We supply raised access floors for offices and equipment rooms, and want our own panel to sell with our pedestals.
The product is a square, steel-encapsulated floor panel that roofs a void for cables and air; loose carpet tiles cover it on site.

1. **Volume and price.** 500,000 a year. This is a cheap product, bought by the square metre on price.
2. **Module.** Panels lie edge to edge on a 600 x 600 mm grid, to EN 12825. Joints between top faces are no wider than 0.5 mm.
3. **Pedestals.** Each panel corner rests on a flat head that reaches 50 mm in from both grid lines. The head has an M6 thread 30 mm from both lines, so the four threads under a panel form a 540 mm square.
4. **Screws.** We supply M6 countersunk screws to DIN 965, with heads 11 mm wide and 3.3 mm high. Nothing may stand above the floor.
5. **Thickness.** 35 mm at most, with steps between neighbours of 0.5 mm at most.
6. **Mass.** 12.5 kg at most, so that one person can lift a panel with a suction lifter.
7. **Point load.** 3 kN on a 25 mm square, anywhere, with a sag of 2.5 mm at most and no lasting dent or bow. It must not collapse below 8 kN.
8. **Spread load.** 8 kN/m².
9. **Access.** Any panel comes straight up with hand tools, without moving its neighbours.
10. **Static.** 10 ohm at most from top face to underside.
11. **Environment.** Dry, heated rooms; no wet cleaning.
12. **Maker.** A sheet-metal and panel-working shop. Its press tools can only strike raised forms shorter than 200 mm, and neighbouring forms may not touch.

The designer's answer:

**What the floor asks of the panel**

1. **The point load governs.** The spread load totals 8 x 0.36 = 2.9 kN. On a 540 mm span it bends the panel by 2,880 x 540 / 8 = 194 N·m, against 3,000 x 540 / 4 = 405 N·m for the point load.

2. **The middle of an edge is the worst place.** A load there has panel on one side only. I size it as a strip 300 mm wide, half the panel.

**Making 31 mm work as one beam**

3. **Steel skins are bonded to a board core.** If the steel is only a loose wrapper, the board does most of the bending. Even a 35 mm board, with a stiffness of about 3,000 MPa, sags about 3.1 mm on its own as that edge strip, over the 2.5 mm limit. Polyurethane adhesive over both whole faces makes the skins share the load. Bending of the bonded strip is then about 0.7 mm, and core shear adds 3,000 x 540 / (4 x 300 x 29.9 x 100) = 0.45 mm at a shear modulus of 100 MPa.

4. **The core is MDF, not cement.** A 30 mm cement fill at 1,500 kg/m³ weighs 16 kg before any steel. To meet 12.5 kg with the same skins, it has to shrink to about 18 mm. The skins are then closer together and carry about 1.6 times the force. MDF suits the dry rooms, and is sawn and drilled on ordinary machines.

5. **The board is 30 mm, sanded to 29.9 mm.** Allowing for local bending and the free edge, I estimate an edge sag of 2.2 mm at a shear modulus of 100 MPa, still to be tested. With 25 mm board both bending and shear grow by at least 1.2 times, to 2.6 mm or more. Sanding to within 0.1 mm limits steps between panels.

6. **The skins are 0.46 mm galvanised steel, DX51D.** The moment puts 405,000 / 30.5 = 13.3 kN into each skin. Over the 300 mm strip that is 13,300 / (300 x 0.46) = 96 MPa; I estimate a local peak of 135 MPa. That is about half the yield I expect, but the grade guarantees no minimum, so the coil must be ordered with one. Skins of 0.8 mm would bring the panel to about 13 kg.

**Closing the edge inside a 0.2 mm joint**

7. **A tray holds the core, and a lid with short skirts closes it.** The lid measures 599.8 mm over its top edges, which leaves 0.2 mm between neighbours.

8. **The sides lean in by 3 degrees toward the floor void.** Upright sides are simpler, but then the 0.6 mm rib described below would stand 0.14 mm outside a 0.46 mm skirt, and neighbouring ribs would collide. The lean also makes the base about 4 mm smaller than the top, which leads the panel into its place.

9. **The skirts close past square, to 93 degrees.** Each hooks 0.42 mm under the top of its wall like a dovetail, so the closure doesn't rely on glue alone. It needs no welds or rivets.

10. **The lap is also the earth path.** About 8 mm of bare zinc lies on bare zinc. The tray walls spring 1.5 degrees outward from the die, which is 0.76 mm at the top. As a cantilever, each wall presses on its skirt with about 0.16 N/mm x 597 mm = 95 N.

11. **A rib shields the cut edge of each skirt.** It lies 0.8 mm below that edge, and its crest stands 0.07 mm further out, so a neighbour sliding past meets the rib first. The crest is still 0.35 mm inside the top edge. The tool limit splits each rib into three lengths of 187.5 mm, with 0.75 mm between them.

12. **The core tapers by 3.5 degrees, half a degree more than the walls.** It measures 597.9 mm at the top, where it backs the walls with about 0.05 mm of clearance. With a 3 degree taper its lower edge would foul the tray's 0.5 mm bend radius; at 3.5 degrees it clears by about 0.06 mm.

**Four screws through a soft core**

13. **The lid is dished into the core at each screw.** The seat is a 90 degree cone, 13 mm wide at the floor and 7 mm at the bore. An 11 mm head meets it 1.0 mm down; the head's 0.8 mm rim then ends 0.2 mm below the floor. The core's countersink is 13.2 mm wide, so it backs the whole seat.

14. **There are no sleeves, so torque is limited.** At 1.2 N·m an M6 screw clamps with about 1.2 / (0.2 x 0.006) = 1 kN. Over the 98 mm² of the countersink that is 10 MPa on average, but the 11 mm head covers only 57 mm² of it, which makes 18 MPa. Crushing at this torque has to be tested before release, and sleeves added if the board gives way. Sleeves would allow more torque, but would add two million pieces a year to a cheap product.

**Making half a million a year**

- **Lid and tray:** one progressive die each, fed with galvanised coil. At even one minute each for cutting and brake bending, a million blanks would take 16,700 hours a year. The dies need one sheet thickness, bend radii no tighter than the sheet, and notched corners. Ribs are struck while the tray is flat.
- **Core:** sawn from sanded board with tilted blades, then drilled and countersunk in a jig. This asks for plain bevels and one bore size.
- **Bought in:** coil, sanded MDF and adhesive. The board must be ordered with a shear modulus of at least 100 MPa, and the coil with a guaranteed yield above 256 MPa.
- **Finish:** none after forming. The zinc protects the steel in dry rooms.

**Order of assembly**

1. Lay the tray open side up.
2. Roll adhesive onto both faces of the core and lower it in, countersinks up. Keep adhesive off the tray walls.
3. Lower the lid, its skirts still about 10 degrees open so that they pass over the walls and draw them in.
4. Pass the stack through nip rolls and let it cure for a day.
5. In a sizing press, close the skirts and dish the four seats into the countersinks.
6. Check size, flatness and resistance, and load-test samples.

**Check against the brief**

| Need | Verdict |
|---|---|
| 500,000 a year | Processes chosen for it; line rate to be tested |
| Cheap | Not costed |
| 600 mm module, joints up to 0.5 mm | 0.2 mm nominal; to be tested on a laid floor, since the screws centre each panel on its pedestals |
| Pedestal heads | Met: flat base from 3 mm inside the grid lines, 7 mm holes on a 540 mm square |
| Screws below the floor | Not assured: 0.2 mm below when centred, but a head 0.2 mm off centre in its cone sits flush, and the bore allows 0.5 mm, which leaves it 0.3 mm proud. The seat must widen to at least 13.6 mm, and the core's countersink with it |
| 35 mm thick | Met: 31 mm |
| Steps up to 0.5 mm | To be tested; the board accounts for up to 0.2 mm |
| 12.5 kg | Met: 11 kg |
| 3 kN, 2.5 mm sag, no lasting dent or bow | To be tested; estimated at up to 2.2 mm |
| No collapse below 8 kN | To be tested; the skins will yield locally, as 135 x 8 / 3 = 360 MPa. The strip's average is 96 x 8 / 3 = 256 MPa, so the coil must be ordered with a guaranteed yield above that |
| 8 kN/m² | To be tested; bends the panel less than half as much as the point load |
| Straight lift, hand tools | To be tested: four screws from above, and nothing stands outside the top edge; the lid still needs a size tolerance that keeps the 0.2 mm joint open, and a trial lift between its largest neighbours |
| 10 ohm | To be tested |
| Dry, heated rooms | Met; the panel is not watertight |

**Weak spots I accept**

- Edge stiffness depends on the board. At a shear modulus of 50 MPa I would expect about 3.5 mm of sag, which fails.
- Over-tightened screws crush the core, so fitters need a torque-limited driver.
- Seams of about 0.2 mm stay open where the tray walls meet, so spilled water can reach the MDF.
- Dishing opens 4.5 mm pilot holes to 7 mm. That stretches their rims by 56%, so splitting has to be ruled out in press tests.

design.py (build123d, millimetres) builds the pieces and their assembly, and ends with product, the parts list, where each made piece names the folder of its shop programs. Its other words: bodies: what moves as one, the first standing still; joins: how the copies of a body hold; order: each copy with the way it comes from, and how far; stands: false if it is held, hung or bolted down; mounted: what a wall, door or bench holds; set: formed after fitting; part_of: the larger machine; carries: the load of its use; yearly: how many are made in a year; spec: the ratings, loads, sizes and flows of such a product; tools: tool points with their payload.

FILE: design.py
"""Steel encapsulated raised floor panel, screw-down type: a board core bonded between a steel tray and lid."""

from math import cos, radians, sin, sqrt, tan

from build123d import *


MODULE = 600
JOINT = 0.2  # between the top edges of two neighbours
PANEL = MODULE - JOINT
HEIGHT = 31
LEAN = 3  # the sides fall away under the top edge: they clear the neighbours, and the skirts close on them as a dovetail
STEEL = "galvanised steel DX51D"
SHEET = 0.46
BEND_R = 0.5  # inside radius of walls and skirts
BEND_OUT = BEND_R + SHEET

# Core
BOARD = "MDF"
CORE = 597.9  # within 0.1, at the top: there it backs the walls and carries the rim of the lid
CORE_H = 29.9  # 30 mm board, bought sanded to this size within 0.1
CORE_BEVEL = LEAN + 0.5  # so that its lower edges clear the bends of the tray
GLUE = (HEIGHT - CORE_H) / 2 - SHEET  # film on each face

# Corner fixings: M6 countersunk screws, DIN 965, sold apart, go into the pedestal heads
HOLE_EDGE = 30
HOLE_PITCH = MODULE - 2 * HOLE_EDGE
BORE = 7  # through lid and core, and on through the tray
SEAT_D = 13  # a 90 degree cone down to the bore: the head lies 0.2 under the floor
SEAT_BACK = SHEET * sqrt(2)  # from that cone straight down to the back of the sheet
COUNTERSINK = SEAT_D + 2 * (SEAT_BACK - SHEET - GLUE)  # in the core: the whole back of the seat beds on it

# Lid: its bare skirts hook under the leaning walls, and lead static charge down to the pedestals
LID_FLAT = PANEL - 2 * BEND_OUT
SKIRT = 8  # below its bend
SKIRT_SLANT = 30

# Tray: the outside of each wall lies on the inside of its skirt
WALL_FOLD = 90 - LEAN
TRAY_FLAT = LID_FLAT - 2 * (SHEET / cos(radians(LEAN)) + (HEIGHT - 2 * BEND_OUT) * tan(radians(LEAN)))
WALL = 29.1  # above its bend, up to the bend of the lid
WALL_SPRING = 1.5  # degrees that a wall springs back out of the die, so that it presses on the skirt
SEAM = 0.15  # from the end of a wall to the next wall
WALL_FOOT = TRAY_FLAT + 2 * (BEND_R - SEAM)
RELIEF = 0.3  # how far the notch where two bends meet runs past them
RIB_H = 0.6  # shields the cut edge of the skirt, and stays inside the top edge
RIB_W = 3.5
RIB_AT = 18.6  # up the wall, 0.8 clear of the edge of the skirt
RIB_END = 18  # from the corner
RIB_R = 1  # corners of its ends
RIB_SLOPE = 45
RIB_LENGTHS = 3  # die forms are under 200 mm long and may not touch, so each rib is struck in lengths
RIB_LAND = 0.75  # between two lengths
RIB_PITCH = (MODULE - 2 * RIB_END + RIB_LAND) / RIB_LENGTHS
RIB_L = RIB_PITCH - RIB_LAND

ON_FLOOR = (Align.CENTER, Align.CENTER, Align.MIN)
ON_EDGE = (Align.CENTER, Align.MIN)
BEND_AXIS = Axis((0, 0, BEND_OUT), (1, 0, 0))


def screw_places():
    return GridLocations(HOLE_PITCH, HOLE_PITCH, 2, 2)


def rib_places():
    return GridLocations(RIB_PITCH, 0, RIB_LENGTHS, 1)


def sides(flat):
    """The four edges of a square face, each with its y pointing outward."""
    return [Rot(Z=angle) * Pos(Y=flat / 2) for angle in (0, 90, 180, 270)]


def flange_plane(fold):
    """The outer face of a flange that is folded up from y = 0, starting where its bend ends."""
    return Plane(Pos(Z=BEND_OUT) * Rot(X=fold) * Pos(Z=-BEND_OUT))


def wall_end(up):
    """Half the length of a wall, so far above its bend."""
    return WALL_FOOT / 2 + up * sin(radians(LEAN))


def make_tray():
    outside = flange_plane(WALL_FOLD)
    root = TRAY_FLAT / 2 - RELIEF
    end = [(root, 0), (root, RELIEF), (wall_end(RELIEF), RELIEF), (wall_end(WALL), WALL)]
    with BuildPart() as wall:
        with BuildSketch(Plane.XZ):
            Rectangle(2 * root, SHEET, align=ON_EDGE)
        revolve(axis=BEND_AXIS, revolution_arc=WALL_FOLD)
        with BuildSketch(outside):
            Polygon(*end, *[(-x, y) for x, y in reversed(end)], align=None)
        extrude(amount=SHEET)
        # Rib, and its hollow on the inside
        for level, mode in ((0, Mode.ADD), (SHEET, Mode.SUBTRACT)):
            with BuildSketch(outside.offset(level)), Locations((0, RIB_AT)), rib_places():
                RectangleRounded(RIB_L, RIB_W, RIB_R)
            extrude(amount=-RIB_H, taper=RIB_SLOPE, mode=mode)
    with BuildPart() as tray:
        with BuildSketch():
            Rectangle(TRAY_FLAT, TRAY_FLAT)
            with GridLocations(TRAY_FLAT, TRAY_FLAT, 2, 2):
                Rectangle(2 * RELIEF, 2 * RELIEF, mode=Mode.SUBTRACT)
        extrude(amount=SHEET)
        with Locations(sides(TRAY_FLAT)):
            add(wall.part)
        with screw_places():
            Hole(BORE / 2)
    return tray.part


def make_core():
    with BuildPart() as core:
        with BuildSketch(Plane.XY.offset(CORE_H)):
            Rectangle(CORE, CORE)
        extrude(amount=-CORE_H, taper=CORE_BEVEL)
        with Locations((0, 0, CORE_H)), screw_places():
            CounterSinkHole(BORE / 2, COUNTERSINK / 2, counter_sink_angle=90)
    return core.part


def make_open_lid(fold, hole):
    """Top face on z = 0, skirts up: the lid as it is laid on the core."""
    with BuildPart() as skirt:
        with BuildSketch(Plane.XZ):
            Rectangle(LID_FLAT, SHEET, align=ON_EDGE)
        revolve(axis=BEND_AXIS, revolution_arc=fold)
        with BuildSketch(flange_plane(fold)):
            Trapezoid(LID_FLAT, SKIRT, 90 - SKIRT_SLANT, align=ON_EDGE)
        extrude(amount=SHEET)
    with BuildPart() as lid:
        Box(LID_FLAT, LID_FLAT, SHEET, align=ON_FLOOR)
        with Locations(sides(LID_FLAT)):
            add(skirt.part)
        with screw_places():
            Hole(hole / 2)
    return lid.part


def make_lid():
    """After bonding: the skirts are closed past square onto the walls, and the seats dished into the core."""
    closed = make_open_lid(90 + LEAN, BORE)
    with BuildPart() as lid:
        add(closed)
        for radius, mode in ((SEAT_D / 2 + SEAT_BACK, Mode.ADD), (SEAT_D / 2, Mode.SUBTRACT)):
            with screw_places():
                Cone(radius, 0, radius, align=ON_FLOOR, mode=mode)
        with screw_places():
            Hole(BORE / 2)
    return lid.part


if __name__ == "__main__":
    assembly = Compound(children=[
        Location((0, 0, 0)) * make_tray(),  # Tray-1
        Location((0, 0, SHEET + GLUE)) * make_core(),  # Core-1
        Location((0, 0, HEIGHT), (180, 0, 0)) * make_lid(),  # Lid-1
    ])

WORKING_LOAD = 3000  # newtons on a 25 mm square, medium grade

product = {
    "name": "Steel encapsulated raised floor panel",
    "yearly": 500000,
    "part_of": "raised access floor",
    "stands": False,
    "mounted": ["Tray-1"],  # screwed down at its four corners, on pedestal heads
    "pieces": {
        "Tray": {"folder": "tray", "material": STEEL, "finish": "zinc steel"},
        "Core": {"folder": "core", "material": BOARD, "finish": "MDF"},
        "Lid": {"folder": "lid", "material": STEEL, "finish": "zinc steel", "set": True},
    },
    "bodies": {"panel": ["Tray-1", "Core-1", "Lid-1"]},
    "joins": [["Core-1", "Tray-1", "glue"], ["Lid-1", "Core-1", "glue"], ["Lid-1", "Tray-1", "crimp"]],
    "order": [
        {"put": ["Tray-1"]},
        {"put": ["Core-1"], "from": [0, 0, 1], "travel": 2 * HEIGHT},
        {"put": ["Lid-1"], "from": [0, 0, 1], "travel": 2 * HEIGHT},
    ],
    "carries": [{"on": ["Lid-1"], "newtons": WORKING_LOAD}],
    "spec": {
        "size": [PANEL, PANEL, HEIGHT],
        "grams": 11000,
        "watts": 0,
        "mates": [["Tray-1", f"holes {HOLE_PITCH}"]],
        # The floor's four screws are undone, and the grip is a suction lifter on the top face
        "swap": {"pull": [0, 0, 1], "grip": "Lid-1", "tools": True},
        "loads": [{"on": "Lid-1", "newtons": WORKING_LOAD, "way": [0, 0, -1], "at": [0, -MODULE / 2 + HOLE_EDGE, HEIGHT]}],
    },
}
